We keep getting asked by small vehicle makers and gearbox rebuilders for an overhead gantry with a hanging arm, so that one person can take an 80 kg part off a pallet, carry it over a chassis and set it down by hand. Their roofs can't carry anything, so it has to stand on its own legs. Their fitters have hand tools and little else, so whatever wears should be easy to get and to change. Dry hall, some grinding dust, about 40 lifts an hour on one shift. I expect to sell 40 a year and want it built for under €15,000.

It must take 80 kg, tool included, at full reach, and pass a test at 125%. The point the arm hangs from should travel 3.8 m along the bay and 1.4 m across, and the arm should reach 2 m from there, all the way round. The hook has to work from 300 mm to 1,350 mm above the floor. Lifting and powered travel at 0.45 m/s, but the operator must also be able to push it along with less than 100 N. The fixed frame gets 7.5 × 4.7 m of floor and 4.7 m of height, with 3 m clear between the legs for work that is pushed through lengthwise. Apart from what the operator holds and its lead, nothing that moves may hang below 2.2 m. The floor is a suspended slab: 1.4 t in all. If power or air fails, or somebody hits stop, the load and every movement must hold.

Each bay has 230 V single phase and dry air at 7 bar; stay within 900 W. Our tools bolt on with four M12 on a 100 mm circle, with an M12 hook in the middle. We're an ordinary handling-equipment builder: welding, machining, sheet work, painting and assembly in house, and the usual suppliers for castings, forgings, profiles, mouldings, plating and electronics.

**Design reasoning**

## The load tilts everything above it

The payload weighs 80 × 9.81 = 785 N. I give the arm two links, 1,290 and 1,000 mm, so it reaches 2,290 mm. The swivel then sees 785 × 2.29 = 1.80 kN m from the load, and an estimated 2.4 kN m with the arm's own weight. The test load is 981 N.

This tilt also tries to lift the carriage off its rails. The load hangs 1.80 m outside the trolley line: 785 × 1.80 = 1.41 kN m. Carriage and arm weigh about 215 kg. Even if all of it sat in the middle, it would hold down only 215 × 9.81 × 0.487 = 1.03 kN m. So rollers under the beams must catch the far side.

## What hangs, what lifts, what travels

| Choice | Taken | Turned down |
|---|---|---|
| Lifting | Level arm, rope hoist in its head | A tilting arm: even with its 1.05 m of stroke split evenly about the level, its tip would sink from 2.71 m to 2.19 m, into the headroom |
| Bridge | Two girders 1,060 mm apart; the tilt becomes a couple of 1.7 kN | One girder would take 1.8 kN m as twist |
| Beams | Aluminium I-section 180 × 100, 8.9 kg/m | Steel IPE 140 is about as stiff and cheaper, but weighs 12.9 kg/m and needs paint, which the wheels wear off |
| Travel | One air motor per axis | Two more servo axes: the operator places the load by eye, so the cost buys nothing |
| Pedestal and head | Welded plate | Castings: patterns don't pay at 40 a year |

## Legs within 1.4 t

The lower posts are 228.6 mm square with 5 mm walls. Walls of 8 mm would add 2,560 mm² × 3.03 m × 4 posts, or 244 kg, and bring the estimated 1,230 kg over the limit. Stiffness comes from width and braces instead.

The near runway has no long braces, because the hose track runs beside it. With the loaded arm stretched out past it, it takes about 4.3 kN; over its 5.85 m span it sags about 15 mm (FL³/48EI, I = 1,720 cm⁴). Its stress is 38 MPa at the track-arm holes.

## Two joints that turn by hand

The swivel spindle runs in two opposed 30214 taper roller bearings, 206 mm over their outer faces: 2.4 / 0.206 = 11.7 kN each. At the 70 mm lower seat the spindle bends at 2.4 kN m / 33.7 cm³ = 71 MPa.

The elbow carries about 0.9 kN m on two 22205 spherical roller bearings 96 mm apart, 9.4 kN each. They need no setting, and follow the clevis plates as these bend.

The main arm is a 120.65 × 76.2 × 4.5 tube. Its weakest section is at the brake cylinder's window: 785 N × 1.39 m / 34 cm³ = 32 MPa from the load. The forearm, 82.55 × 63.5 × 3, reaches 35 MPa beside its cable hole.

Springs apply both brakes and air releases them. The swivel's caliper holds 2 × 3,200 × 0.4 × 0.13 = 330 N m. At the elbow, a 280 N spring on a 195:22 lever squeezes a disc with about 2.5 kN, which holds 110 N m.

## A rope that ignores the elbow

The 3.2 mm rope runs inside the main arm, up through the hollow elbow axle and over the forearm. It passes the elbow on the axis, so folding the arm doesn't move the load. The sheaves bend it at 20 rope diameters. Its 8.9 kN strength is 10.9 times the load with the handle.

The drum needs 819 N × 50.4 mm = 41 N m. A 2.39 N m servo motor through a 30:1 worm gearbox at 75% gives 54 N m, and the test load needs 51 before friction at the sheaves. At 3,000 rpm the hook moves at 0.53 m/s. At the lowest hook position 2.7 turns stay on the drum.

## Rails that drive, brake and let go

Each air motor gives 10 N m on an 80 mm wheel: 250 N at 0.50 m/s. At 2% rolling resistance, 410 kg takes 80 N and the rest is left for hose drag and acceleration.

A spring presses the wheel up against the beam with 280 × 90 / 52 = 485 N. When the air goes, the motor's brake closes, and at a friction of 0.5 the bridge stops in about 0.2 m. A cylinder presses harder while driving, and pulls the wheel clear for pushing by hand.

## Handle, hoses and cables

A load cell weighs the load. A sliding grip sets the lifting speed, and a light sensor allows lifting only while a hand is there. Hose and mains cable follow the bridge on seven carriers; a coiled hose follows the carriage. The swivel stops after one full turn, so its cables can't wind up. The stop button removes the hoist's torque and vents the valves.

## Making 40 a year

Nothing needs a casting pattern or a press tool.

| Pieces | Material | Process |
|---|---|---|
| Runways, cross beams, girders | 6061-T6 | Extrusion, sawn, drilled in jigs |
| Posts, braces, end tubes, carriage | S235 | Sawn tube and laser-cut plate, welded, painted |
| Trolley plates | S235 | Laser-cut, four flanges bent |
| Pedestal, head | S235 | Laser-cut, bent, welded; the hoist's seats are machined after welding |
| Main arm, forearm, elbow block | S235 | Sawn and milled; elbow seats bored after welding |
| Clevis plates | S355 | Laser-cut, drilled |
| Hub, spindle, axles, drum | C45 | Turned, blackened |
| Wheels, rollers, sheaves, grip | Acetal | Turned |
| Brake discs, handle floor | Stainless 304 | Laser-cut |
| Head covers | ABS | Vacuum-formed |
| Elbow cap | PA12 | Sintered |

Motors, gearbox, drive, cylinders, caliper, valves, bearings, rope, sensors, buffers and fasteners are bought.

## Putting it up and keeping it running

1. Anchor the posts, then bolt on cross beams and runways.
2. Hang the bridge from its trolleys and fit the end stops.
3. Build head, arm and hoist, close the elbow and reeve the rope from the tip.
4. Join head and pedestal, bolt them to the carriage and pin it to its trolleys.
5. Hang the handle, connect hoses and cables, set the limit switch and test.

Without its pin a trolley lets its corner of the bridge or carriage drop, so each arm ships with a hanger: two flat bars, 50 × 12.7 mm, and two M12 rods 450 mm long, 140 mm apart. One bar lies over the beam, the other under the end tube or the carriage's side member, on the trolley's inner side. Fold the empty arm, shut off the air so that the brakes hold, tighten the hanger's nuts, and only then draw the pin. Even with all 330 kg of bridge, carriage and arm on it, 3.2 kN, the rods see 19 MPa and the bars 84 MPa.

Once a trolley half is off its beam, its wheels come off with a circlip each. A key reaches the rope's clamp screws through a plugged hole.

## Check against the brief

| Target | Verdict |
|---|---|
| 80 kg at full reach | To be tested; the hoist has 54 N m for 41, and the sections of spindle, arm and runway worked out above stay within 71 MPa, where the weakest metal yields at 235. Fatigue, the twist with the elbow bent, welds and bolted joints must still be worked out |
| 125% test | To be tested |
| Travel 3.8 × 1.4 m | Met: 4.26 × 1.57 m |
| Reach 2 m, all round | Met in the middle of the bay: 2.29 m, 360°; missed toward the ends of travel, where a post stops the stretched arm, at worst from 0.7 m off the middle. The posts must move out into the corners of the 7.5 × 4.7 m, off the middle of their base plates, and the end stops in to 3.8 × 1.4 m about the middle. That leaves at most √(1.62² + 1.42²) = 2.15 m from swivel to post; whether the arm's tip then clears the posts' rubber at 2 m has to be laid out, and the longer runways will sag more and need stronger splices, which no longer lie beside a post |
| Hook 300 to 1,350 mm | Met: 239 to 1,539 mm |
| 0.45 m/s | Met: 0.53 lifting, 0.50 travelling |
| Push below 100 N | Likely missed: 80 N of rolling resistance, and about 4.3 kN × 0.4% = 17 N to climb out of the near runway's sag, leave only 3 N for the hoses' drag. Easier-rolling wheels or a stiffer runway must bring it down, then a test with the hoses on |
| Own legs, frame 7.5 × 4.7 × 4.7 m | Met: 6.80 × 4.20 × 4.21 m |
| 3 m between legs | Met: 3.40 m between base plates |
| 2.2 m headroom | Met: head 2.51 m, slack lead about 2.45 m |
| 1.4 t | Not shown: 1.23 t by estimate, 1.31 t with the load, and the longer runways come on top; the weight must be added up piece by piece |
| Holds on failure or stop | Missed for the tool's own swivel, which turns freely, and the load can swing on its rope; hoist, arm joints and both rail axes have spring brakes, to be tested. A brake on that swivel would only make the handle turn with the load, so how far the load turns and swings after a stop must be measured and put to the buyer |
| 230 V, 7 bar, 900 W | Met in a steady lift, about 700 W; at starting, the gearbox's 64 N m limit would allow 64 × 10.47 / 0.75 = 893 W at the motor shaft alone, too much with the drive's losses, so the drive's power limit must be set lower and tested |
| Tool face | Met: four M12 on a 100 mm circle, M12 hook in the middle |
| 40 lifts an hour, dust | To be tested, the rope's life above all; the swivel's upper bearing lies open to falling dust and needs a cover |
| Wearing parts easy to get and change | Partly met: bearings and rope are standard; wheels and sheaves come from us, and a trolley half must come off its beam first. Each arm ships with four spare wheels, enough for one trolley, three spare sheaves, and the hanger that carries the bridge's or carriage's corner while the trolley's pin is out |
| €15,000 | Not costed, which must be done before release; served by air travel drives, hand-turned joints and no casting patterns |

Weak spots still open:

- Away from the middle of the bay the arm can strike a post, so the operator must fold it. Rubber on the posts at arm height must take the blow if he forgets; its thickness has to be worked out.
- The near runway sags, and the post where the hoses pass has no knee brace; how far the frame sways there must be worked out.
- The upper clevis passes only 3.6 mm over the brake's lugs, and may sink about 1 mm under load; this must be measured.
- The folded arm can't reach within 0.66 m of the swivel's axis; the carriage has to move.

The model that follows doesn't yet have the posts in the corners, the end stops moved in, the longer runways with their stronger splices, the rubber on the posts, the upper bearing's cover, the easier-rolling wheels or stiffer runway, or the hanger. All of these hold up its release.

design.py (build123d, millimetres) builds the pieces and their assembly, and ends with product, the parts list, where each made piece names the folder of its shop programs. Its other words: bodies: what moves as one, the first standing still; joins: how the copies of a body hold; joints: a tree, each at 0 in the pose drawn; stops: copies that meet at the end of a range; couples: gears, screws, belts and cables; followers: pushed along until they touch; springs: their two ends; cables: drawn only; order: each copy with the way it comes from, and how far; show: about six seconds of the product at work; stands: false if it is held, hung or bolted down; mounted: what a wall, door or bench holds; carries: the load of its use; yearly: how many are made in a year; spec: the ratings, loads, sizes and flows of such a product; drives: what moves each axis; tools: tool points with their payload. Part 1 of 5:

FILE: design.py
"""Overhead rail-mounted load-assist arm, 80 kg: two runways, a twin-girder bridge, a ladder carriage and a hanging jointed arm with a servo rope hoist."""

import math
from collections import defaultdict, namedtuple

from build123d import *


Section = namedtuple("Section", "h w flange web root")  # an I-section
Hollow = namedtuple("Hollow", "w h wall r")  # a box tube
Pipe = namedtuple("Pipe", "d wall")
Holes = namedtuple("Holes", "points along d depth kind", defaults=["plain"])  # plain (through), closed, reamed, sunk, tapped (through), blind (tapped), fine (fine thread)
Fold = namedtuple("Fold", "at out width angle radius leaf")  # a flange: the middle of its root, the way it points in the flat, and its outline
Groove = namedtuple("Groove", "d z width")
AirCylinder = namedtuple("AirCylinder", "side bolts through rod thread nose length")  # ISO 21287
Spring = namedtuple("Spring", "outside wire coils fitted free")

UP, DOWN, EAST, WEST, NORTH, SOUTH = (0, 0, 1), (0, 0, -1), (1, 0, 0), (-1, 0, 0), (0, 1, 0), (0, -1, 0)
SIDES = (-1, 1)
ON, UNDER = (Align.CENTER, Align.CENTER, Align.MIN), (Align.CENTER, Align.CENTER, Align.MAX)
PITCH = {3: 0.5, 4: 0.7, 5: 0.8, 6: 1, 8: 1.25, 10: 1.5, 12: 1.75, 16: 2, 20: 2.5}
CLEAR = {3: 3.4, 4: 4.5, 5: 5.5, 6: 6.6, 8: 9, 10: 11, 12: 13.5, 16: 17.5, 20: 21}
FINE, SINK = {8: 1, 12: 1, 16: 1.5, 20: 1.5}, 2.24  # threads of sensors and cable glands; an ISO 10642 head over its thread
T1, T2, T3, T34, T5, T6, T10, T13, T16, T19 = 0.76, 1.52, 3.04, 3.42, 4.76, 6.35, 9.53, 12.7, 15.88, 19.05  # stock sheet and plate

# ---------------------------------------------------------------- the pose
BRIDGE_X, CARRIAGE_Y = -300, 665
SWIVEL_ANGLE, ELBOW_ANGLE = 218, -147
ROPE_END_Z = 1650
SWIVEL_SWING, ELBOW_SWING = 180, 150  # each way
SWIVEL_MIDDLE = -80
RISE, DROP = 250, 1050
PAYLOAD_KG = 80

# ---------------------------------------------------------------- support frame and runways
RUNWAY, RUNWAY_L, RUNWAY_Y, RUNWAY_Z = Section(180, 100, 10, 8, 6), 6400, 1160, 3850
RUNWAY_TOP = RUNWAY_Z + RUNWAY.h
SPLICE_X, SPLICE_PLATE, SPLICE_BOLTS = RUNWAY_L / 2 - 6000, (140, 140), (70, 90)  # a mill length is 6 m: each runway is spliced beside a post
FLANGE_GAUGE = 30  # bolts, each side of the web
POST_X, POST_Y, CROSS_BEAM_L = 2925, 1900, 4100
LOWER_POST, UPPER_POST, STEP_Z = Hollow(228.6, 228.6, 5, 12), Hollow(152.4, 152.4, 5, 10), 3050
LOWER_POST_L, UPPER_POST_L = STEP_Z - T19, RUNWAY_TOP - STEP_Z - 2 * T13
BASE_PLATE, ANCHOR_PITCH, STEP_PLATE, VENT = 400, 320, 254, 20
POST_CAP, POST_CAP_BOLTS = (180, 260), 105
BRACE, BRACE_Z = Pipe(60.325, 3), 3145
BRACE_TOP_X, BRACE_TOP_Y = {-1: -1800, 1: 2100}, 1600
OUTRIGGER, OUTRIGGER_BOLTS = (150, 570), 45
KNEE_Y, KNEE_PAD, KNEE_BOLTS = 1305, (100, 176), 68
STOP_W, STOP_ROD, STOP_OVER = 50, 15, 45  # clamp plates: width; rods and ends beyond the beam
STOP_TAB, STOP_REACH = (44, 70), 143  # the stops that face a tractor stand back on distance tubes
RUNWAY_BUFFER, GIRDER_BUFFER = (75, 50, 41.8), (50, 30, 29)  # diameter, height, from the web's middle
RUNWAY_STOPS, BUFFER_Z = (-2705, 3015), 55
RUNWAY_PIN_Z, GIRDER_PIN_Z = RUNWAY.h / 2, 32  # an M16 rod through the web and both plates keeps each stop from creeping
STOP_TUBE = Pipe(25.4, 5)
TRACK_Y, TRACK, TRACK_FROM, TRACK_L = -1555, 30, -2400, 6000  # festoon C-rail 30 x 30
TRACK_ARM, TRACK_ARM_WALL, TRACK_ARM_X = 32, 3, [-2295 + 1090 * k for k in range(6)]
TRACK_ARM_OVER = 50  # the arms are channels that lie on their backs
CARRIER_X, CARRIER_STACK = (210, 530, 850, 1180, 1770, 2360, 2950), 90
CLAMP_X, CARRIER_DROP = TRACK_FROM + TRACK_L - 40, 85
SERVICE_PLATE, SERVICE_Z = (200, 320), 1450  # isolator and air service unit

# ---------------------------------------------------------------- trolleys
TROLLEY_HALF, TROLLEY_TOP, TROLLEY_SHOULDER, TROLLEY_FOOT = 92, 78, -12, (22, -104)
TROLLEY_GAP, TROLLEY_RIM, TROLLEY_BEND, TROLLEY_PIN_Z = 8, 28, 5, -77  # 1 of play a side guides on the tractor's rail; washers make it 4 on the other, for the gauge
WHEEL_D, WHEEL_W, WHEEL_FLANGE, WHEEL_X, WHEEL_GAP = 60, 24, (70, 4), 50, 3
WHEEL_Z = RUNWAY.flange + WHEEL_D / 2
BALL_6200, BALL_6201, BALL_6204 = (10, 30, 9), (12, 32, 10), (20, 47, 14)  # bore, outside, width
WHEEL_SEAT = 19
STEEL_PRESS, BALL_PRESS, ACETAL_PRESS = 0.04, 0.02, 0.08  # interference of a pressed ring, on the diameter
AXLE_SHOULDER, AXLE_L = WHEEL_GAP + WHEEL_SEAT - BALL_6201[2], 25.5
AXLE_GROOVE = Groove(11.5, WHEEL_GAP + WHEEL_SEAT, 1.1)  # DIN 471 12 x 1
PIN_SPACER, SLEEVE, ROLLER_SLEEVE = Pipe(31.75, 5), Pipe(14.287, 2), Pipe(19.05, 4)  # on M20 and M10 bolts

# ---------------------------------------------------------------- bridge
GIRDER, GIRDER_X, GIRDER_Z, GIRDER_FROM, GIRDER_L = Section(125, 75, 10, 6, 5), 530, 3535, -1500, 3050
GIRDER_TOP, GIRDER_GAUGE = GIRDER_Z + GIRDER.h, 23
GIRDER_STOPS = (GIRDER_FROM + 30, GIRDER_FROM + GIRDER_L - 30)
SEAT, SEAT_BOLTS = (90, 160), 58
END_TUBE, END_TUBE_FROM, END_TUBE_L = Hollow(63.5, 63.5, 4, 6), -712, 1567
END_TUBE_Z = GIRDER_TOP + T10 + END_TUBE.h / 2
BRIDGE_TROLLEY_X, LUG_W = 556, 56
LUG_H = RUNWAY_Z + TROLLEY_PIN_Z - END_TUBE_Z - END_TUBE.h / 2
BRIDGE_SPACER_L = RUNWAY.w / 2 + TROLLEY_GAP - T10 / 2
STRAP_X, STRAP_W, STRAP_BOLTS = 672, 50, 14
BRIDGE_ROLLER, CARRIAGE_ROLLER, ROLLER_GAP = (50, 62), (40, 30), 0.5  # kick-up rollers: diameter, width; under the flange
ROLLER_SLOT = (14.3, 10.3)  # their gap is set with a feeler once the beam hangs
STRAP_ROLLER_Z = RUNWAY_Z - ROLLER_GAP - BRIDGE_ROLLER[0] / 2 - END_TUBE_Z
EYE_X, EYE_Y, EYE_Z = 423, -1140, 3640  # hose and cable are tied in an eye under the near end tube
BRIDGE_EARTH_X = 340  # the bridge runs on plastic wheels, so it has an earth screw of its own
TIE, TIE_Y, TIE_L = Hollow(38.1, 38.1, 3, 5), -45, 2 * GIRDER_X + 90

# ---------------------------------------------------------------- air tractors: x outward from the mounting face, z from the beam's underside
DRIVE_D, DRIVE_W, DRIVE_X = 80, 30, 80
DRIVE_Y = 5  # the wheel runs under the web and close to the motor's bearing, so far off the lever's middle
PIVOT, PUSH_X = (28, -18), 118  # the pivot lies close under the tread, so that the wheel grips alike both ways
FRAME_HALF, FRAME_FLOOR, FRAME_L = 35, -170, 150
LEVER_HALF, LEVER_FLOOR, LEVER_FROM, LEVER_TO, LEVER_TOP = 29.4, -92, 16, 135, -6
BACK_PLATE, PUSH_SLOT, PUSH_STUD = (-185, LEVER_TOP), (16, 9), 100
AIR_MOTOR_D, AIR_MOTOR_L, AIR_MOTOR_FLANGE, AIR_MOTOR_BOLTS, AIR_MOTOR_PILOT, AIR_MOTOR_SHAFT = 50, 165, (58, 8), 46, 28, 14
CLUTCH, CLUTCH_STROKE = AirCylinder(47, 32.5, 5.1, 12, 8, 7, 69), 5  # bore 32, stroke 25: the rest takes up the tyre's wear
BRAKE_SPRING = Spring(25, 3.2, 12, LEVER_FLOOR - FRAME_FLOOR - T34, 107)  # 280 N as fitted, on both tractors and at the elbow

# ---------------------------------------------------------------- carriage and pedestal
RUNG, CARRIAGE_Z = Hollow(38.1, 76.2, 3, 5), 3420
CARRIAGE_TOP = CARRIAGE_Z + RUNG.h
INNER, OUTER, CARRIAGE_TROLLEY_Y, PEDESTAL_BOLTS = 240, 390, 487, 120  # from the carriage's middle
CRUSH_TUBE = Pipe(22.225, 2.5)  # round the pedestal's bolts
UPRIGHT, UPRIGHT_Y, UPRIGHT_L = Hollow(38.1, 50.8, 3, 5), 590, 110
SIDE_MEMBER_L, RUNG_L = 2 * UPRIGHT_Y - UPRIGHT.h, 2 * GIRDER_X - RUNG.w
LONG_STRINGER_L, SHORT_STRINGER_L = 2 * INNER - RUNG.w, OUTER - INNER - RUNG.w
UPRIGHT_ROLLER_Z = GIRDER_Z - ROLLER_GAP - CARRIAGE_ROLLER[0] / 2 - CARRIAGE_Z
CARRIAGE_SPACER_L = GIRDER.w / 2 + TROLLEY_GAP - RUNG.w / 2
VALVE_PLATE, VALVE_PLATE_Y, ISLAND_X, BOX_X = (560, 150), 345, 110, -110
ISLAND, ISLAND_BOLTS, JUNCTION, JUNCTION_BOLTS = (130, 80), (116, 60), (110, 80, 50), (124, 60)
EARTH_X, TOOTH_WASHER, EARTH_LUG = -85, 0.5, (12, 0.8)  # an earth screw beside each box, with its washer and ring lug
CABLE_TIE, CABLE_TIES = (4.8, 1.3, 17), [(-383, -OUTER), (115, -OUTER)]  # width, thickness, room for the hoses on the rung; places
TOP_PLATE, WINDOW, TONGUE = 528, 390, (130, 120)
PEDESTAL, PEDESTAL_KNEE_Z, PEDESTAL_FOOT_Z, PEDESTAL_SLOPE, WALL_BEND = 450, 3260, 3108, 33, 4
FOOT_PLATE = 262

# ---------------------------------------------------------------- swivel
Taper = namedtuple("Taper", "bore outside width inner_width outer_width roller angle apex")
TAPER_30214 = Taper(70, 125, 26.25, 24, 21, 12.9, 16, -179.9)
SEAL = (80, 100, 10)  # DIN 3760 A
HUB_D, HUB_NECK, HUB_BORE, HUB_L, HUB_FOOT, HUB_RECESS, HUB_PCD = 177, 146, 114, 209, 45, 3, 152
HUB_Z = PEDESTAL_FOOT_Z - HUB_RECESS
SPINDLE_Z, SPINDLE_FOOT, SPINDLE_SPIGOT, SPINDLE_PCD = 3070, (126, 11), (60, 5), 104
LOWER_CONE, UPPER_CUP = 40, 220  # heights on the spindle: the lower bearing's inner ring, the upper one's outer ring
UPPER_CONE = UPPER_CUP + TAPER_30214.width
KM_NUT, TAB_WASHER, TAB_W, TAB_H = (92, 12), 1.5, 8, 3.5  # DIN 981 KM 14, M70 x 2, and DIN 5406 MB 14 with its inner tab
THREAD_END, NECK_D, RING_SEAT, SPINDLE_L = 266, 61, (57, 301), 315
SPINDLE_RELIEF = Groove(66.8, 241, 5)
DISC_D, DISC_PCD, DISC_HUB = 300, 38, (63.5, 110, 60)  # the hub: body, foot, height
PAD_R, PAD_D, CALIPER_CHAMBER, CALIPER_BOLTS = 130, 40, (112, 62, 125), (100, 50)  # two pads at 3200 N hold 330 N m; the chamber: diameter, from, to
DISC_Z = SPINDLE_Z + SPINDLE_L + DISC_HUB[2] - CARRIAGE_Z  # its underside, over the pedestal's top
RING_D, RING_ARM, RING_PIN_R, POST_R, STOP_POST = 120, (40, 170), 45, 148, (40, 30)
RING_PLAY = math.degrees(math.asin((RING_ARM[0] + STOP_POST[0]) / 2 / POST_R))  # the stop ring's lost motion gives back what its arm and the post take from a full turn

# ---------------------------------------------------------------- head: x toward the elbow, y toward the black cover, z from the arm's middle
ARM, ARM_Z, ARM_FROM, ARM_TO, ELBOW_X = Hollow(76.2, 120.65, 4.5, 6), 2710, 200, 1335, 1290
PAD_PLATE, ARM_BOLTS_X, ARM_BOLTS_Z = (220, 108), (230, 335), 36
ARM_DOWEL, ARM_SHIM = (10, 24), (150, 96)  # a shim each side takes up the fork's play, and dowels hold the arm level
HEAD_IN = ARM.w / 2 + T16 + T1
HEAD_OUT = HEAD_IN + T6
HEAD_BACK, HEAD_FRONT, HEAD_BOTTOM, BELLY_R = -85, 150, -195, 235
HEAD_TOP = SPINDLE_Z - ARM_Z - T16
HEAD_PLATE_W, HEAD_WALL_FROM = 132, 75
HEAD_OUTLINE = [(HEAD_BACK, HEAD_TOP), (HEAD_BACK, HEAD_BOTTOM, BELLY_R), (200, HEAD_BOTTOM), (225, -165), (365, -140, 20), (365, 70, 20), (215, 170, 40), (HEAD_FRONT, HEAD_TOP)]
CHEEK_GAP, CHEEK_FOLD, CHEEK_FRONT, CHEEK_TOP, CHEEK_BOTTOM, CHEEK_ANGLE, CHEEK_LEAF = 11, 238, 387, 358, -183, 7, (195, 80)
CHEEK_SCREWS = [(350, 22), (350, -120), (256, -120), (256, 90)]
COVER_FRONT, COVER_TOP, COVER_WALL, COVER_EDGE, COVER_DRAFT, COVER_VENT = 215.5, 145, 3, 12, 3, 8
COVER_FACET = (75, 160, 25)  # a flat on the upper rear edge: where it begins from the head's axis, the way it falls, its slope
GLANDS = {"supply": (20, 110), "lead": (16, 165), "hose": (16, 215)}  # thread, height on the rear wall
BELLY_BAR, BELLY_SCREWS, BELLY_NOSE = 19.05, 32, (197, -70)
BELLY_BARS = [(HEAD_BACK + T2 + BELLY_BAR / 2, 56), (168, HEAD_BOTTOM + T2 + BELLY_BAR / 2)]

# ---------------------------------------------------------------- hoist
DRUM_AT, DRUM_D, DRUM_L, DRUM_BORE = (70, 13), 100, 56, 25
ROPE_D, GROOVE_R, DRUM_LEAD, DRUM_GROOVE = 3.2, 1.7, 5, 1.2  # round seats of 0.53 rope diameters; the drum's is so deep
ROPE_R = (DRUM_D + ROPE_D) / 2 - DRUM_GROOVE  # to the rope's middle
ANCHOR_Z, ANCHOR_R, ANCHOR_HOLE = 48, 39.5, 16  # a key reaches the rope's set screws through a hole in chassis and flange
GROOVE_PHASE = ANCHOR_Z - DRUM_LEAD / 4  # where the groove crosses the drum's x axis
KEY, KEY_SEAT = (8, 7, 40), (4, 3.3)  # DIN 6885 A; depth in the shaft and in the hub
GEAR_RATIO, GEAR_BORE, GEAR_CENTRES, GEAR_W, GEAR_PCD, GEAR_PILOT = 30, 25, 50, 92, 85, 70  # worm gearbox, size 050
GEAR_EFFICIENCY, GEAR_PEAK = 0.75, 64  # the servo drive limits the motor to the gearbox's rated N m: 1.55 times the rated load
LIMIT_CASE, LIMIT_FLANGE, LIMIT_PIN = (62, 42), (100, 3), (4, 8, 6)  # geared limit switch on the gearbox; its driving pin: diameter, radius, length
MOTOR_SIDE, MOTOR_AT, MOTOR_PCD, MOTOR_TORQUE = 80, (-GEAR_CENTRES, 80, GEAR_W / 2), 90, 2.39  # 750 W servo motor: rated N m
STATOR_L, MOTOR_BRAKE_L, ENCODER_L = 105, 38, 30
FLANGE_D, FLANGE_T, FLANGE_SPIGOT, FLANGE_PCD, FLANGE_BOSS, FLANGE_L = 164, 6, 136, 150, 62, 22
GUARD_R, GUARD_ANGLES, GUARD_L = 57, (30, 130, 230), 100
SEAT_D, SEAT_CUT = 165, 0.35  # the seats of gearbox and flange are faced, and their registers bored in line, once the head is welded
HEAD_SEAT = HEAD_OUT - SEAT_CUT
SHAFT_COLLAR, COLLAR_D = GEAR_W, 30
SHAFT_DRUM = GEAR_W + HEAD_SEAT - DRUM_L / 2
SHAFT_BEARING = GEAR_W + 2 * HEAD_SEAT + FLANGE_T - FLANGE_L
SHAFT_L = SHAFT_BEARING + BALL_6204[2]
SHAFT_GROOVE = Groove(23.9, SHAFT_DRUM + DRUM_L, 1.3)  # DIN 471 25 x 1.2
SHAFT_KEYS = [(GEAR_W / 2, GEAR_BORE), (SHAFT_DRUM + DRUM_L / 2, DRUM_BORE)]
WIRE_HOLE = (-38, 95, 32)
MOTOR_COVER, MOTOR_COVER_POST, MOTOR_COVER_SCREWS = (-72, 146, -62, 290), 100, [(-42, -25), (112, 110), (-40, 268)]

# ---------------------------------------------------------------- electrics under the black cover
CHASSIS_GAP, CHASSIS_INSET, COVER_POST = 10, 8, 50
CHASSIS_Y = HEAD_OUT + CHASSIS_GAP
COVER_GAP = 1  # under the rims: both covers sit on their pillars
COVER_DEPTH, MOTOR_COVER_DEPTH = (height + COVER_WALL - COVER_GAP for height in (CHASSIS_GAP + T3 + COVER_POST, MOTOR_COVER_POST))
CHASSIS_SCREWS, COVER_SCREWS = [(-56, 68), (55, 126), (-10, -75), (191, -110)], [(10, 122), (8, -90), (182, -168)]
EARTH_STUD = (32, 112)
DRIVE_AT, DRIVE, DRIVE_BOLTS = (140, 45), (120, 160, 45), (100, 140)
PSU_AT, PSU, PSU_BOLTS = (-2, 14), (82, 99, 30), (62, 74)
BOARD_AT, BOARD, BOARD_BOLTS, BOARD_POST = (120, -103), (130, 84, 1.6), (121, 75), 10
SINK_Z, HEAT_SINK, SINK_BASE, SINK_SLOT, SINK_PITCH, SINK_SLOTS = 43, (165.1, 44.45, 19.05), 7, 10, 14.6, 11
SINK_SCREWS, SINK_Y = [-4 * SINK_PITCH, 4 * SINK_PITCH], CHASSIS_Y + 29

# ---------------------------------------------------------------- elbow and forearm: x from the elbow toward the rope
SHEAVE_D, SHEAVE_W, SHEAVE_R, SHEAVE_FLANK, SHEAVE_ROOM = 70, 16, 32, 15, 20  # all three bend the rope at 20 diameters
BLOCK, BLOCK_FRONT, BLOCK_SLOT, ELBOW_SEAT_Z = (95.25, 66.675, 110), 35, 80, 39
ROLLER_22205 = (25, 52, 18)  # spherical roller bearings need no setting, and follow the clevis plates as they bend
ARM_TOP = ARM.h / 2
LOWER_JAW, UPPER_JAW, CLEVIS_W, CLEVIS_DISC, CLEVIS_BOLTS = ARM_TOP + 4, ARM_TOP + 26, 84, 110, (40, 36)  # the plates' inner faces, from the arm's middle
STUB_SHOULDER, STUB_SPIGOT, STUB_COLLAR, STUB_BORE, ELBOW_HOLE = 32, 28, 52, 10, 54
STUB_FLANGE, STUB_BOLTS, STUB_DOWEL = (90, 16.5), (44, 54), (8, 35, 66)  # the dowels also drive the brake's disc: diameter, length, pitch
ROOT, ROOT_FROM = (76.2, 63.5), 140
ROOT_TO = ROOT_FROM + ROOT[0]
FOREARM, FOREARM_TO, ROPE_X, ROPE_SLOT = Hollow(63.5, 82.55, 3, 5), 1035, 1000, (855, 965, 12)
FOREARM_Z = LOWER_JAW - FOREARM.h / 2
TIP_SHEAVE_RISE = 2  # over the forearm's middle: the top wall keeps a slack rope in the groove
TIP_SHEAVE_Z = FOREARM_Z + TIP_SHEAVE_RISE
SHEAVE_LUG, SHEAVE_WELL = 30, (-7, 71, SHEAVE_W + 2)  # the top sheave dips into the upper clevis
CLEVIS_TOP = UPPER_JAW + T19
TOP_SHEAVE_Z = UPPER_JAW + SHEAVE_D / 2 + 1
CAP_D, CAP_RIM, CAP_SCREWS = 124, 13, [(-44, 0), (0, 47), (0, -47)]
# The elbow's brake: a spring under a lever's tail squeezes the disc between two linings with 2450 N, which holds 110 N m; air lets it go
ELBOW_DISC, LINING, LINING_X, REST_X = 128, (18, 38, 3), -55, 36  # a third lining only carries the disc's far side
BRAKE_LEVER, BRAKE_PIVOT_X, BRAKE_PIN, BRAKE_LUG = (38.1, 12.7), -77, (6, 50), 14
SPRING_X, SPRING_CUP, SPRING_RIM = -272, (31, 26, 3), (38, 2)  # the cup: outside, bore, floor
RELEASE_X, RELEASE_STROKE, RELEASE_WINDOW, RELEASE_PLATE = -337, 3.7, (-50, 26, 51, 5), (-64, 40, 64)  # window and plate: from, to, width, corner
BRAKE_LEVER_Z = ARM_TOP + 2 * LINING[2] + T3
BRAKE_PIVOT_Z = BRAKE_LEVER_Z + BRAKE_LEVER[1] / 2
BUMPER_X, BUMPER_D = 1136, 15
BUMPER_H = (ELBOW_X - BUMPER_X - BUMPER_D / 2) * math.tan(math.radians(180 - ELBOW_SWING)) - ROOT[1] / 2 / math.cos(math.radians(180 - ELBOW_SWING)) - ARM.w / 2
KEEPER, KEEPER_Z, KEEPER_SCREWS = (52, 34), -28, 19
CLIP_X, CLIP_Y, CLIP_SCREW = (570, 865, 1146), 5, 13
LEAD_IN, LEAD_OUT, LEAD_HOLE, BUSH_HEAD = 262, 925, 16, 2  # where the handle's cable enters and leaves the forearm
FAIRLEAD, FAIRLEAD_BELL = (25, 10, 6.5), (5, 30, 25)  # head, its height, shank's length; throat, radius, the lean that it takes
AXLE_BUSH, AXLE_RIM = 15, (20, 1.5)  # the tip sheave's bushes go in from outside
ROPE_EXIT_Z = FOREARM_Z - FOREARM.h / 2 - FAIRLEAD[1]
TIP_BRACKET, TIP_BRACKET_X = (44, 62, 70), 880

# ---------------------------------------------------------------- handle: z from the rope's end
CELL_Z, CELL = -41, (32, 40)
FLOOR_Z = CELL_Z - CELL[1]
CASE, CASE_L, CASE_SCREWS = Hollow(88.9, 88.9, 3, 5), 100, 34
STOP_BUTTON_Z, TRAVEL_BUTTONS, MODE_BUTTONS = 72, [(25, y) for y in (-28.5, -9.5, 9.5, 28.5)], [(72, 28.5), (72, -28.5)]  # brakes, and reset
BUTTONS = TRAVEL_BUTTONS + MODE_BUTTONS
STEM_D, STEM_L, STEM_FOOT = 18, 136, (44, 8)
GRIP_D, GRIP_FLARE, GRIP_L, GRIP_PLAY, GRIP_SPRING = 38, 54, 120, 6, Spring(22, 1.4, 4, 23, 30)
GRIP_WASHER, SNAP_RING = (25, 1), (1.6, 0.9)  # each spring is caged by a washer on a ring, DIN 7993 A18 (wire, groove's radius): 6.7 N hold the grip in the middle
HAND_SENSOR_AT, HAND_SENSOR_L = (24, 24), 45  # it looks down along the grip
MAGNET, SENSOR_R, SENSOR_L, SOCKET_AT, PLUG_L = (48, 36, 3), 23, 30, (0, 27), 45
GRIP_SENSOR_NUT, HAND_SENSOR_NUT = (11, 8, 3), (17, 12, 4)  # across flats, thread, height: they lock the sensors on the case's floor
MAGNET_GROOVE, MAGNET_LIP = Groove(MAGNET[0] + 0.1, GRIP_L - MAGNET[2] - 1.6, MAGNET[2] + 0.1), MAGNET[0] - 0.7  # the magnet snaps in behind a lip
CUP_H, CUP_FLOOR, CUP_PCD, THRUST = 34, 8, 35, (12, 26, 9)  # thrust ball bearing 51101
TOOL_FLANGE, TOOL_PCD, TOOL_BOSS = (125, 12), 100, (30, 14)  # tool face: 4 x M12 on a 100 circle

HOOK_BAR, HOOK_NECK, HOOK_R = 14, 18, 22
HOOK_SADDLE = HOOK_NECK + (1 + math.sqrt(3)) * HOOK_R - HOOK_BAR / 2

# ================================================================ features
def frame(origin, z=UP, x=None):
    """The place at origin whose z and x point those ways."""
    z = Vector(z).normalized()
    return Plane(origin, x_dir=x or (EAST if abs(z.X) < 0.9 else NORTH), z_dir=z).location


def corners(a, b, x=0, y=0):
    """The corners of a rectangle a by b about (x, y)."""
    return [(x + i * a / 2, y + j * b / 2) for i in SIDES for j in SIDES]


def ring(pcd, count, start=0, x=0, y=0):
    return [(x + pcd / 2 * math.cos(a), y + pcd / 2 * math.sin(a)) for a in (math.radians(start + 360 * k / count) for k in range(count))]


def level(points, z):
    return [(x, y, z) for x, y in points]


def on_face(points, z, d, depth=None, kind="plain"):
    """Holes down from the face at height z; right through unless a depth is given."""
    return Holes([(x, y, z) for x, y in points], DOWN, d, depth or z, kind)


def outline(points, plane=Plane.XY):
    """A polygon; a corner's third number is its radius."""
    with BuildSketch(plane) as shape:
        turn = sum(a[0] * b[1] - a[1] * b[0] for a, b in zip(points, [*points[1:], points[0]]))
        Polygon(*[p[:2] for p in (points if turn > 0 else points[::-1])], align=None)
        for x, y, r in (p for p in points if len(p) > 2):
            fillet(shape.vertices().sort_by_distance((x, y, 0))[0], r)
    return shape.sketch


def pierced(points, *holes):
    """An outline with round holes, each given as (diameter, places)."""
    with BuildSketch() as shape:
        add(outline(points))
        for d, places in holes:
            with Locations(*places):
                Circle(d / 2, mode=Mode.SUBTRACT)
    return shape.sketch


def oblong(x0, x1, y0, y1, r):
    return [(x0, y0, r), (x1, y0, r), (x1, y1, r), (x0, y1, r)]


def drill(*patterns):
    """Takes the holes out of the part that is being built."""
    for holes in patterns:
        with Locations(*[frame(p, -Vector(holes.along)) for p in holes.points]):
            Cylinder(holes.d / 2, holes.depth, align=UNDER, mode=Mode.SUBTRACT)
            if holes.kind == "blind":
                Cylinder((holes.d - PITCH[holes.d]) / 2, holes.depth + 3 * PITCH[holes.d], align=UNDER, mode=Mode.SUBTRACT)
            if holes.kind == "sunk":
                head = SINK * math.floor(holes.d / 1.1 + 0.01)
                Cone(holes.d / 2, head / 2, (head - holes.d) / 2, align=UNDER, mode=Mode.SUBTRACT)


def plate(shape, t, holes=()):
    with BuildPart() as part:
        extrude(shape, amount=t, dir=UP)
        drill(*holes)
    return part.part


def fold_root(fold):
    return Pos(*fold.at) * Rot(0, 0, fold.out - 90)


def folded(shape, t, folds, holes=()):
    """Sheet on z = 0 with its flanges; a positive angle folds up."""
    with BuildPart() as part:
        extrude(shape, amount=t, dir=UP)
        for fold in folds:
            root, height = fold_root(fold), t + fold.radius if fold.angle > 0 else -fold.radius
            edge = root * outline([(-fold.width / 2, 0), (fold.width / 2, 0), (fold.width / 2, t), (-fold.width / 2, t)], Plane.XZ)
            revolve(edge.faces(), Axis((0, 0, height), EAST if fold.angle > 0 else WEST).located(root), abs(fold.angle))
            turned_up = root * Pos(0, 0, height) * Rot(fold.angle, 0, 0) * Pos(0, 0, -height)
            extrude((turned_up * fold.leaf).faces(), amount=t, dir=Plane(turned_up).z_dir)
        drill(*holes)
    return part.part


def i_outline(s):
    """Across y, with the underside on z = 0."""
    half = [(s.w / 2, 0, 1), (s.w / 2, s.flange, 1), (s.web / 2, s.flange, s.root), (s.web / 2, s.h - s.flange, s.root), (s.w / 2, s.h - s.flange, 1), (s.w / 2, s.h, 1)]
    return half + [(-y, z, r) for y, z, r in half[::-1]]


def i_beam(section, x0, length, holes):
    with BuildPart() as beam:
        extrude(outline(i_outline(section), Plane.YZ.offset(x0)), amount=length, dir=EAST)
        drill(*holes)
    return beam.part


def box_tube(section, x0, length, holes=()):
    with BuildPart() as tube:
        with BuildSketch(Plane.YZ.offset(x0)):
            RectangleRounded(section.w, section.h, section.r)
            RectangleRounded(section.w - 2 * section.wall, section.h - 2 * section.wall, section.r - section.wall, mode=Mode.SUBTRACT)
        extrude(amount=length)
        drill(*holes)
    return tube.part


def sleeve(pipe, length):
    with BuildPart() as tube:
        with BuildSketch():
            Circle(pipe.d / 2)
            Circle(pipe.d / 2 - pipe.wall, mode=Mode.SUBTRACT)
        extrude(amount=length)
    return tube.part


def turned(outside, inside=(), grooves=(), holes=(), recesses=()):
    """A round piece along z from its outer and inner profile, each a list of (diameter, z) with z rising; recesses are grooves in the bore."""
    inside = inside or [(0, outside[0][1]), (0, outside[-1][1])]
    with BuildPart() as part:
        revolve(outline([(d / 2, z) for d, z in [*outside, *inside[::-1]]], Plane.XZ), Axis.Z)
        for groove in grooves:
            revolve(outline([(groove.d / 2, groove.z), (groove.d, groove.z), (groove.d, groove.z + groove.width), (groove.d / 2, groove.z + groove.width)], Plane.XZ), Axis.Z, mode=Mode.SUBTRACT)
        for recess in recesses:
            with Locations((0, 0, recess.z)):
                Cylinder(recess.d / 2, recess.width, align=ON, mode=Mode.SUBTRACT)
        drill(*holes)
    return part.part


def step(d, z0, z1, first=0, last=0):
    """One diameter of an outer profile, with a chamfer at its first and its last end; negative chamfers for a bore."""
    return [*([(d - 2 * first, z0)] if first else []), (d, z0 + abs(first)), (d, z1 - abs(last)), *([(d - 2 * last, z1)] if last else [])]


# ================================================================ support frame and runways
def flange_holes(section, places, d, top=True):
    return Holes([(x, y, section.h if top else 0) for x, y in places], DOWN if top else UP, d, section.flange)


def web_holes(section, places, d):
    return Holes([(x, section.web / 2, z) for x, z in places], SOUTH, d, section.web)


def splice_holes(side):
    return web_holes(RUNWAY, [(x, z) for x, z in SPLICE_PLACES if (x - SPLICE_X) * side > 0], CLEAR[12])


def stop_holes(*places):
    return web_holes(RUNWAY, [(x, RUNWAY_PIN_Z) for x in places], CLEAR[16])


TRACTOR_STOP_X = RUNWAY_STOPS[0] - STOP_REACH
SPLICE_PLACES = corners(*SPLICE_BOLTS, SPLICE_X, RUNWAY.h / 2)
CROSSING_BOLTS = {s: corners(2 * FLANGE_GAUGE, 2 * FLANGE_GAUGE, s * POST_X) for s in SIDES}
OUTRIGGER_PLACES = [p for x in BRACE_TOP_X.values() for p in corners(2 * OUTRIGGER_BOLTS, 2 * FLANGE_GAUGE, x)]
TRACK_ARM_BOLTS = [(x, s * FLANGE_GAUGE) for x in TRACK_ARM_X for s in SIDES]
FAR_RUNWAY_HOLES = [flange_holes(RUNWAY, CROSSING_BOLTS[1] + OUTRIGGER_PLACES, CLEAR[12]), splice_holes(1), stop_holes(*RUNWAY_STOPS)]
NEAR_RUNWAY_HOLES = [flange_holes(RUNWAY, CROSSING_BOLTS[1], CLEAR[12]), flange_holes(RUNWAY, TRACK_ARM_BOLTS, CLEAR[8]), splice_holes(1), stop_holes(RUNWAY_STOPS[1])]
RUNWAY_END_HOLES = [flange_holes(RUNWAY, CROSSING_BOLTS[-1], CLEAR[12]), splice_holes(-1), stop_holes(TRACTOR_STOP_X)]
CAP_BOLTS, PAD_BOLTS, RAIL_BOLTS = ([p for s in SIDES for p in corners(2 * pitch, 2 * FLANGE_GAUGE, s * y)] for y, pitch in ((POST_Y, POST_CAP_BOLTS), (KNEE_Y, KNEE_BOLTS), (RUNWAY_Y, FLANGE_GAUGE)))
CROSS_BEAM_HOLES = [flange_holes(RUNWAY, CAP_BOLTS + PAD_BOLTS + RAIL_BOLTS, CLEAR[12], top=False)]


def make_far_runway():
    return i_beam(RUNWAY, SPLICE_X, RUNWAY_L / 2 - SPLICE_X, FAR_RUNWAY_HOLES)


def make_near_runway():
    return i_beam(RUNWAY, SPLICE_X, RUNWAY_L / 2 - SPLICE_X, NEAR_RUNWAY_HOLES)


def make_runway_end():
    return i_beam(RUNWAY, -RUNWAY_L / 2, RUNWAY_L / 2 + SPLICE_X, RUNWAY_END_HOLES)


def make_splice_plate():
    return plate(pierced(centred(*SPLICE_PLATE, 6), (CLEAR[12], corners(*SPLICE_BOLTS)), (CLEAR[16], [(TRACTOR_STOP_X - SPLICE_X, 0)])), T6)


def make_cross_beam():
    return i_beam(RUNWAY, -CROSS_BEAM_L / 2, CROSS_BEAM_L, CROSS_BEAM_HOLES)


def centred(w, h, r):
    return oblong(-w / 2, w / 2, -h / 2, h / 2, r)


def make_base_plate():
    return plate(pierced(centred(BASE_PLATE, BASE_PLATE, 15), (24, corners(ANCHOR_PITCH, ANCHOR_PITCH)), (VENT, [(0, 0)])), T19)  # for M20 floor anchors


def make_lower_post():
    return box_tube(LOWER_POST, 0, LOWER_POST_L)


def make_step_plate():
    return plate(pierced(centred(STEP_PLATE, STEP_PLATE, 15), (VENT, [(0, 0)])), T13)


def make_upper_post():
    return box_tube(UPPER_POST, 0, UPPER_POST_L)


def make_post_cap():
    return plate(pierced(centred(*POST_CAP, 10), (CLEAR[12], corners(2 * FLANGE_GAUGE, 2 * POST_CAP_BOLTS)), (VENT, [(0, 0)])), T13)


def make_knee_pad():
    return plate(pierced(centred(*KNEE_PAD, 8), (CLEAR[12], corners(2 * FLANGE_GAUGE, 2 * KNEE_BOLTS)), (CLEAR[12], [(0, 0)])), T13)


def make_outrigger():
    vent = (CLEAR[16], [(0, BRACE_TOP_Y - RUNWAY_Y)])
    return plate(pierced(oblong(-OUTRIGGER[0] / 2, OUTRIGGER[0] / 2, -RUNWAY.w / 2 - 5, OUTRIGGER[1] - RUNWAY.w / 2, 12), (CLEAR[12], corners(2 * OUTRIGGER_BOLTS, 2 * FLANGE_GAUGE)), vent), T16)


Strut = namedtuple("Strut", "at length start end")  # its place on the post, and the normals of its two cuts in its own axes


def strut(foot, top, face):
    """A tube from a point on a post's face to a point under a level plate; both from the post's axis."""
    run = Vector(top) - Vector(foot)
    axes = Plane(foot, x_dir=run, z_dir=run.cross(Vector(face)))
    own = lambda v: tuple(Vector(v).dot(a) for a in (axes.x_dir, axes.y_dir, axes.z_dir))
    return Strut(axes.location, run.length, own(face), own(UP))


KNEE = strut((0, -UPPER_POST.w / 2, BRACE_Z), (0, KNEE_Y - POST_Y, RUNWAY_TOP - T13), SOUTH)
BRACES = {s: strut((-s * UPPER_POST.w / 2, 0, BRACE_Z), (BRACE_TOP_X[s] - s * POST_X, BRACE_TOP_Y - POST_Y, RUNWAY_TOP), (-s, 0, 0)) for s in SIDES}


def mitred(piece):
    with BuildPart() as tube:
        with BuildSketch(Plane.YZ.offset(-BRACE.d)):
            Circle(BRACE.d / 2)
            Circle(BRACE.d / 2 - BRACE.wall, mode=Mode.SUBTRACT)
        extrude(amount=piece.length + 2 * BRACE.d)
        split(bisect_by=Plane((0, 0, 0), z_dir=piece.start), keep=Keep.TOP)
        split(bisect_by=Plane((piece.length, 0, 0), z_dir=piece.end), keep=Keep.BOTTOM)
    return tube.part


def make_knee_brace():
    return mitred(KNEE)


def make_left_brace():
    return mitred(BRACES[-1])


def make_right_brace():
    return mitred(BRACES[1])


def stop_plate(section, pin_z):
    rods = [(0, s * (section.h / 2 + STOP_ROD)) for s in SIDES]
    return plate(pierced(centred(STOP_W, section.h + 2 * STOP_OVER, 4), (CLEAR[12], rods), (CLEAR[16], [(0, pin_z - section.h / 2)])), T10)


def make_runway_stop_plate():
    return stop_plate(RUNWAY, RUNWAY_PIN_Z)


def make_girder_stop_plate():
    return stop_plate(GIRDER, GIRDER_PIN_Z)


def make_stop_tab():
    return plate(pierced(centred(*STOP_TAB, 3), (CLEAR[10], [(0, 0)])), T6)


def make_stop_tube():
    return sleeve(STOP_TUBE, STOP_REACH)


TRACK_ARM_L = -RUNWAY_Y - TRACK_Y + 2 * TRACK_ARM_OVER
TRACK_ARM_HOLES = [Holes([(s * FLANGE_GAUGE, 0, 0) for s in SIDES], UP, CLEAR[8], TRACK_ARM_WALL), Holes([(-RUNWAY_Y - TRACK_Y, 0, 0)], UP, CLEAR[6], TRACK_ARM_WALL)]
TRACK_ARM_OUTLINE = [(s * (TRACK_ARM / 2 - inset), z) for s in SIDES for inset, z in ((0, 0), (0, TRACK_ARM), (TRACK_ARM_WALL, TRACK_ARM), (TRACK_ARM_WALL, TRACK_ARM_WALL))[::-s]]


def make_track_arm():
    with BuildPart() as arm:
        extrude(outline(TRACK_ARM_OUTLINE, Plane.YZ.offset(-TRACK_ARM_OVER)), amount=TRACK_ARM_L, dir=EAST)
        drill(*TRACK_ARM_HOLES)
    return arm.part


ISOLATOR_AT, REGULATOR_AT, REGULATOR_BOLTS = (0, 85), (0, -50), [(-28, 12), (28, 12)]
SERVICE_SCREWS = corners(*JUNCTION_BOLTS, *ISOLATOR_AT) + [(REGULATOR_AT[0] + x, REGULATOR_AT[1] + y) for x, y in REGULATOR_BOLTS]
SERVICE_EARTH = (ISOLATOR_AT[0] + EARTH_X, ISOLATOR_AT[1])
SERVICE_HOLES = [on_face([*SERVICE_SCREWS, SERVICE_EARTH], T6, 4, kind="tapped")]


def make_service_plate():
    return plate(outline(centred(*SERVICE_PLATE, 10)), T6, SERVICE_HOLES)


# ================================================================ trolleys
def leaf(width, length, r=3):
    return outline([(-width / 2, 0), (width / 2, 0), (width / 2, length, r), (-width / 2, length, r)])


def trolley_blank():
    """The upper flanges reach over the beam's flange: they are the bumpers, and catch the trolley if a wheel fails."""
    x, reach = TROLLEY_HALF - TROLLEY_BEND - T5, TROLLEY_RIM - TROLLEY_BEND - T5
    (fx, fy), lug = TROLLEY_FOOT, (RUNWAY.flange + 4, TROLLEY_TOP - 6)
    shape = pierced([(-x, TROLLEY_TOP, 4), (-x, TROLLEY_SHOULDER), (-fx, fy), (fx, fy), (x, TROLLEY_SHOULDER), (x, TROLLEY_TOP, 4)],
                    (CLEAR[8], [(s * WHEEL_X, WHEEL_Z) for s in SIDES]), (CLEAR[20], [(0, TROLLEY_PIN_Z)]))
    slope, skirt = math.degrees(math.atan2(x - fx, TROLLEY_SHOULDER - fy)), math.hypot(x - fx, TROLLEY_SHOULDER - fy) - 14
    folds = [Fold((s * x, sum(lug) / 2), 90 - 90 * s, lug[1] - lug[0], 90, TROLLEY_BEND, leaf(lug[1] - lug[0], reach)) for s in SIDES]
    folds += [Fold((s * (x + fx) / 2, (TROLLEY_SHOULDER + fy) / 2), 270 + s * (90 - slope), skirt, 90, TROLLEY_BEND, leaf(skirt, reach)) for s in SIDES]
    return shape, T5, folds


def make_trolley_plate():
    return folded(*trolley_blank())


WHEEL_OUTSIDE = step(WHEEL_FLANGE[0], 0, WHEEL_FLANGE[1], 0.5, 0.5) + step(WHEEL_D, WHEEL_FLANGE[1], WHEEL_W, 0, 1)
WHEEL_INSIDE = step(BALL_6201[1] - ACETAL_PRESS, 0, WHEEL_SEAT, -0.8) + step(BALL_6201[1] - 5, WHEEL_SEAT, WHEEL_W)


def make_wheel():
    """Its shoulder one way and the beam's edge the other keep it on its bearing."""
    return turned(WHEEL_OUTSIDE, WHEEL_INSIDE)


AXLE_OUTSIDE = step(17, 0, AXLE_SHOULDER, 0.3, 0.3) + step(BALL_6201[0], AXLE_SHOULDER, AXLE_L, 0, 0.5)
AXLE_HOLE = Holes([(0, 0, 0)], UP, 8, 14, "blind")


def make_wheel_axle():
    return turned(AXLE_OUTSIDE, grooves=[AXLE_GROOVE], holes=[AXLE_HOLE])


def make_bridge_spacer():
    return sleeve(PIN_SPACER, BRIDGE_SPACER_L)


def make_carriage_spacer():
    return sleeve(PIN_SPACER, CARRIAGE_SPACER_L)


PIN_SLEEVE_L = RUNG.w - 2 * RUNG.wall


def make_pin_sleeve():
    """It keeps the trolley's pin from crushing the side member."""
    return sleeve(PIN_SPACER, PIN_SLEEVE_L)


def bearing_seat(width):
    """The bore of an acetal wheel with a 6200 bearing in its middle, and the groove for its circlip, DIN 472 30 x 1.2."""
    shoulder = (width - BALL_6200[2]) / 2
    return step(BALL_6200[1] - 5, 0, shoulder) + step(BALL_6200[1] - ACETAL_PRESS, shoulder, width, 0, -0.5), Groove(31.4, width - shoulder, 1.3)


BRIDGE_ROLLER_OUTSIDE, CARRIAGE_ROLLER_OUTSIDE = (step(d, 0, width, 1, 1) for d, width in (BRIDGE_ROLLER, CARRIAGE_ROLLER))
BRIDGE_ROLLER_INSIDE = step(ROLLER_SLEEVE.d + 0.15, 0, BRIDGE_ROLLER[1])
CARRIAGE_ROLLER_INSIDE, CARRIAGE_ROLLER_CLIP = bearing_seat(CARRIAGE_ROLLER[1])
BRIDGE_SLEEVE_L, CARRIAGE_SLEEVE_L = END_TUBE.w, (UPRIGHT.w - 2 * UPRIGHT.wall - BALL_6200[2]) / 2
CARRIAGE_SLEEVE_OUTSIDE = step(14, 0, 3, 0.3) + step(22, 3, CARRIAGE_SLEEVE_L, 0.3, 0.3)  # from the inner ring to the upright's wall, where it spans the slot


def make_bridge_sleeve():
    return sleeve(ROLLER_SLEEVE, BRIDGE_SLEEVE_L)


def make_carriage_sleeve():
    return turned(CARRIAGE_SLEEVE_OUTSIDE, step(PIVOT_HOLE, 0, CARRIAGE_SLEEVE_L))


def make_bridge_roller():
    return turned(BRIDGE_ROLLER_OUTSIDE, BRIDGE_ROLLER_INSIDE)


def make_carriage_roller():
    return turned(CARRIAGE_ROLLER_OUTSIDE, CARRIAGE_ROLLER_INSIDE, recesses=[CARRIAGE_ROLLER_CLIP])


# ================================================================ bridge
SEAT_PLACES = [p for s in SIDES for p in corners(2 * SEAT_BOLTS, 2 * GIRDER_GAUGE, s * RUNWAY_Y)]
GIRDER_HOLES = [flange_holes(GIRDER, SEAT_PLACES + [(TIE_Y, s * GIRDER_GAUGE) for s in SIDES], CLEAR[10]), web_holes(GIRDER, [(x, GIRDER_PIN_Z) for x in GIRDER_STOPS], CLEAR[16])]
END_TUBE_HOLES = [Holes([(s * STRAP_X, END_TUBE.w / 2, t * STRAP_BOLTS) for s in SIDES for t in SIDES], SOUTH, CLEAR[8], END_TUBE.w),
                  Holes([(BRIDGE_EARTH_X, END_TUBE.w / 2, 0)], SOUTH, 4, END_TUBE.wall, "tapped")]
TIE_BOLTS = [(s * GIRDER_X + t * GIRDER_GAUGE, 0) for s in SIDES for t in SIDES]


def sleeved(section, places, pipe, d):
    """Bolt holes in a box tube: a sleeve drops through the top wall and stands on the bottom one."""
    return [on_face(places, section.h / 2, math.ceil(2 * pipe.d) / 2, section.wall), Holes([(x, y, -section.h / 2) for x, y in places], UP, CLEAR[d], section.wall)]


TIE_HOLES = sleeved(TIE, TIE_BOLTS, SLEEVE, 10)


def make_girder():
    return i_beam(GIRDER, GIRDER_FROM, GIRDER_L, GIRDER_HOLES)


def make_end_tube():
    return box_tube(END_TUBE, END_TUBE_FROM, END_TUBE_L, END_TUBE_HOLES)


def make_girder_seat():
    return plate(pierced(centred(*SEAT, 8), (CLEAR[10], corners(2 * GIRDER_GAUGE, 2 * SEAT_BOLTS))), T10)


def lug(width, height, hole):
    """An upright lug with a round head about its hole."""
    with BuildSketch() as shape:
        Rectangle(width, height, align=(Align.CENTER, Align.MIN))
        with Locations((0, height)):
            Circle(width / 2)
            Circle(hole / 2, mode=Mode.SUBTRACT)
    return shape.sketch


def make_hanger_lug():
    return plate(lug(LUG_W, LUG_H, CLEAR[20]), T10)


def make_roller_strap():
    with BuildSketch() as shape:
        add(pierced(oblong(-STRAP_W / 2, STRAP_W / 2, -END_TUBE.h / 2, STRAP_ROLLER_Z + 19, 4), (CLEAR[8], [(0, s * STRAP_BOLTS) for s in SIDES])))
        with Locations((0, STRAP_ROLLER_Z)):
            SlotOverall(*ROLLER_SLOT, rotation=90, mode=Mode.SUBTRACT)
    return plate(shape.sketch, T6)


def make_hose_eye():
    return plate(lug(LUG_W, END_TUBE_Z - END_TUBE.h / 2 - EYE_Z, WIRE_HOLE[2]), T6)


def make_tie_sleeve():
    return sleeve(SLEEVE, TIE.h - TIE.wall)


def make_cross_tie():
    return box_tube(TIE, -TIE_L / 2, TIE_L, TIE_HOLES)


# ================================================================ air tractors
def make_tractor_back():
    return plate(outline(oblong(-FRAME_HALF - 10, FRAME_HALF + 10, *BACK_PLATE, 5)), T6)


PIVOT_HOLE, WHEEL_AT = 10.3, (DRIVE_X, -DRIVE_D / 2)
CLUTCH_SCREWS = corners(CLUTCH.bolts, CLUTCH.bolts, PUSH_X)
LEVER_HOLES = [on_face(corners(AIR_MOTOR_BOLTS, AIR_MOTOR_BOLTS, *WHEEL_AT), T6, 5, kind="tapped")]


def make_tractor_floor():
    return plate(pierced(oblong(T6, FRAME_L, T34 - FRAME_HALF, FRAME_HALF - T34, 1), (CLEAR[6], CLUTCH_SCREWS), (18, [(PUSH_X, 0)])), T34)


def make_tractor_cheek():
    x, z = PIVOT
    return plate(pierced([(T6, FRAME_FLOOR), (FRAME_L, FRAME_FLOOR), (FRAME_L, FRAME_FLOOR + 28, 5), (x + 16, LEVER_FLOOR + 8, 10), (x + 16, LEVER_TOP, 12), (T6, LEVER_TOP)], (PIVOT_HOLE, [PIVOT])), T34)


def make_lever_floor():
    with BuildSketch() as shape:
        add(outline(oblong(LEVER_FROM, LEVER_TO, T6 - LEVER_HALF, LEVER_HALF - T6, 1)))
        with Locations((PUSH_X + 1, 0)):
            SlotOverall(*PUSH_SLOT, mode=Mode.SUBTRACT)
    return plate(shape.sketch, T6)


def coil_spring(spring):
    return sleeve(Pipe(spring.outside, spring.wire), spring.fitted)


def make_brake_spring():
    return coil_spring(BRAKE_SPRING)


def make_lever_cheek():
    """It takes the motor on either side of the lever."""
    points = [(LEVER_FROM, LEVER_FLOOR), (LEVER_TO, LEVER_FLOOR), (LEVER_TO, LEVER_FLOOR + 30, 10), (DRIVE_X + 32, LEVER_TOP, 6), (LEVER_FROM, LEVER_TOP, 10)]
    return plate(pierced(points, (PIVOT_HOLE, [PIVOT]), (AIR_MOTOR_PILOT + 0.3, [WHEEL_AT])), T6, LEVER_HOLES)


# ================================================================ carriage and pedestal
SIDE_MEMBER_HOLES = [Holes([(s * CARRIAGE_TROLLEY_Y, RUNG.w / 2, GIRDER_Z + TROLLEY_PIN_Z - CARRIAGE_Z - RUNG.h / 2) for s in SIDES], SOUTH, CLEAR[20], RUNG.w)]
PEDESTAL_HOLES = sleeved(RUNG, [(s * PEDESTAL_BOLTS, 0) for s in SIDES], CRUSH_TUBE, 16)


def make_side_member():
    return box_tube(RUNG, -SIDE_MEMBER_L / 2, SIDE_MEMBER_L, SIDE_MEMBER_HOLES)


def make_outer_rung():
    return box_tube(RUNG, -RUNG_L / 2, RUNG_L)


def make_inner_rung():
    return box_tube(RUNG, -RUNG_L / 2, RUNG_L, PEDESTAL_HOLES)


def make_long_stringer():
    return box_tube(RUNG, -LONG_STRINGER_L / 2, LONG_STRINGER_L, PEDESTAL_HOLES)


def make_crush_tube():
    return sleeve(CRUSH_TUBE, RUNG.h - RUNG.wall)


def make_short_stringer():
    return box_tube(RUNG, -SHORT_STRINGER_L / 2, SHORT_STRINGER_L)

def make_upright():
    with BuildPart() as upright:
        add(box_tube(UPRIGHT, 0, UPRIGHT_L))
        with BuildSketch(Plane.XZ):
            with Locations((UPRIGHT_ROLLER_Z, 0)):
                SlotOverall(*ROLLER_SLOT)
        extrude(amount=UPRIGHT.w, both=True, mode=Mode.SUBTRACT)
    return upright.part


VALVE_SCREWS = corners(*ISLAND_BOLTS, ISLAND_X, -15) + corners(*JUNCTION_BOLTS, BOX_X, -15)
VALVE_EARTH = (BOX_X + EARTH_X, -15)
VALVE_PLATE_HOLES = [on_face([*VALVE_SCREWS, VALVE_EARTH], T5, 4, kind="tapped")]


def make_valve_plate():
    return plate(outline(centred(*VALVE_PLATE, 8)), T5, VALVE_PLATE_HOLES)


PEDESTAL_SCREWS = corners(2 * INNER, 2 * PEDESTAL_BOLTS) + corners(2 * PEDESTAL_BOLTS, 2 * INNER)
CALIPER_SCREWS = [(s * CALIPER_BOLTS[0] / 2, PAD_R + CALIPER_BOLTS[1]) for s in SIDES]
TOP_PLATE_HOLES = [on_face([*PEDESTAL_SCREWS, (0, POST_R)], T19, 16, kind="tapped"), on_face(CALIPER_SCREWS, T19, 12, kind="tapped")]


def make_pedestal_top():
    w, (t, tip) = WINDOW / 2, (TONGUE[0] / 2, TONGUE[1])
    with BuildPart() as top:
        extrude(outline(centred(TOP_PLATE, TOP_PLATE, 10)), amount=T19)
        extrude(outline([(-w, -w, 40), (w, -w, 40), (w, w, 40), (t, w, 15), (t, tip, 8), (-t, tip, 8), (-t, w, 15), (-w, w, 40)]), amount=T19, mode=Mode.SUBTRACT)
        drill(*TOP_PLATE_HOLES)
    return top.part


WALL_CORNER = (WALL_BEND + T3) * math.tan(math.radians(PEDESTAL_SLOPE / 2))  # from the crease to where the bend begins


def pedestal_wall_blank():
    """Four walls stand in a pinwheel: each covers the edge of one neighbour and butts on the other."""
    slope, half = math.radians(PEDESTAL_SLOPE), PEDESTAL / 2
    height, length = CARRIAGE_Z - T19 - PEDESTAL_KNEE_Z - WALL_CORNER, (PEDESTAL_KNEE_Z - PEDESTAL_FOOT_Z) / math.cos(slope) - WALL_CORNER
    butt, root, run = T3 / math.cos(slope), half - WALL_CORNER * math.sin(slope), length * math.sin(slope)
    width = 2 * root - butt
    taper = outline([(-width / 2, 0), (width / 2, 0), (width / 2 - run, length), (run - width / 2, length)])
    return outline([(T3 - half, 0), (half, 0), (half, height), (T3 - half, height)]), T3, [Fold((butt / 2, 0), 270, width, PEDESTAL_SLOPE, WALL_BEND, taper)]


def make_pedestal_wall():
    return folded(*pedestal_wall_blank())


HUB_SCREWS = ring(HUB_PCD, 8, 22.5)
HUB_SEAT = HUB_D + 0.2
FOOT_DRAINS = corners(FOOT_PLATE - 56, FOOT_PLATE - 56)  # they also hold the plate on the mill
FOOT_DRAIN_HOLES, FOOT_HOLES = on_face(FOOT_DRAINS, T16, CLEAR[8]), [on_face(HUB_SCREWS, T16 - HUB_RECESS, CLEAR[12])]


def make_pedestal_foot():
    with BuildPart() as foot:
        extrude(pierced(centred(FOOT_PLATE, FOOT_PLATE, 5), (SEAL[1], [(0, 0)])), amount=T16)
        with Locations((0, 0, T16)):
            Hole(HUB_SEAT / 2, HUB_RECESS)
        drill(FOOT_DRAIN_HOLES, *FOOT_HOLES)
    return foot.part


# ================================================================ swivel
LOWER_CUP = SPINDLE_Z + LOWER_CONE + TAPER_30214.width - HUB_Z  # heights in the hub
HUB_SHOULDER = SPINDLE_Z + UPPER_CUP - HUB_Z
HUB_OUTSIDE = step(HUB_D, 0, HUB_FOOT, 0.5) + step(HUB_NECK, HUB_FOOT + 15, HUB_L, 0, 1)
HUB_CUP_SEAT = TAPER_30214.outside - 2 * STEEL_PRESS
HUB_INSIDE = step(HUB_CUP_SEAT, 0, LOWER_CUP, -1) + step(HUB_BORE, LOWER_CUP, HUB_SHOULDER) + step(HUB_CUP_SEAT, HUB_SHOULDER, HUB_L, 0, -1)
HUB_HOLES = [Holes([(x, y, 0) for x, y in HUB_SCREWS], UP, 12, 26, "blind")]


def make_swivel_hub():
    return turned(HUB_OUTSIDE, HUB_INSIDE, holes=HUB_HOLES)


SPINDLE_OUTSIDE = (step(SPINDLE_SPIGOT[0] - 0.15, -SPINDLE_SPIGOT[1], 0, 1) + step(SPINDLE_FOOT[0], 0, SPINDLE_FOOT[1], 0.5, 0.5) + step(SEAL[0], SPINDLE_FOOT[1], LOWER_CONE, 0, 1)
                   + step(TAPER_30214.bore + STEEL_PRESS, LOWER_CONE, LOWER_CONE + TAPER_30214.width) + step(TAPER_30214.bore, LOWER_CONE + TAPER_30214.width + 2, THREAD_END, 0, 1.5)
                   + step(NECK_D, THREAD_END, RING_SEAT[1], 0, 0.5) + step(RING_SEAT[0], RING_SEAT[1], SPINDLE_L, 0, 0.5))
SPINDLE_SCREWS, DISC_SCREWS = ring(SPINDLE_PCD, 8, 22.5), ring(DISC_PCD, 4, 45)
SPINDLE_HOLES = [Holes([(x, y, 0) for x, y in SPINDLE_SCREWS], UP, CLEAR[10], SPINDLE_FOOT[1])]
SPINDLE_END_HOLES = [on_face(DISC_SCREWS, SPINDLE_L, 12, 20, "blind")]
TAB_SLOT = (TAB_W + 0.2, TAB_H + 0.5, SPINDLE_RELIEF.z + 4.5)  # width, depth, the middle of its round end


def make_swivel_spindle():
    with BuildPart() as spindle:
        add(turned(SPINDLE_OUTSIDE, grooves=[SPINDLE_RELIEF], holes=[*SPINDLE_HOLES, *SPINDLE_END_HOLES]))
        with BuildSketch(Plane.YZ.offset(TAPER_30214.bore / 2 - TAB_SLOT[1])):
            with Locations((0, TAB_SLOT[2] + 15)):
                SlotCenterToCenter(30, TAB_SLOT[0], rotation=90)
        extrude(amount=TAB_SLOT[1], mode=Mode.SUBTRACT)
    return spindle.part


RING_AT = 270 - SWIVEL_ANGLE - SWIVEL_MIDDLE  # with the swivel in the middle of its range the ring's arm points away from the post
RING_PINS = ring(2 * RING_PIN_R, 2, RING_AT + 90)
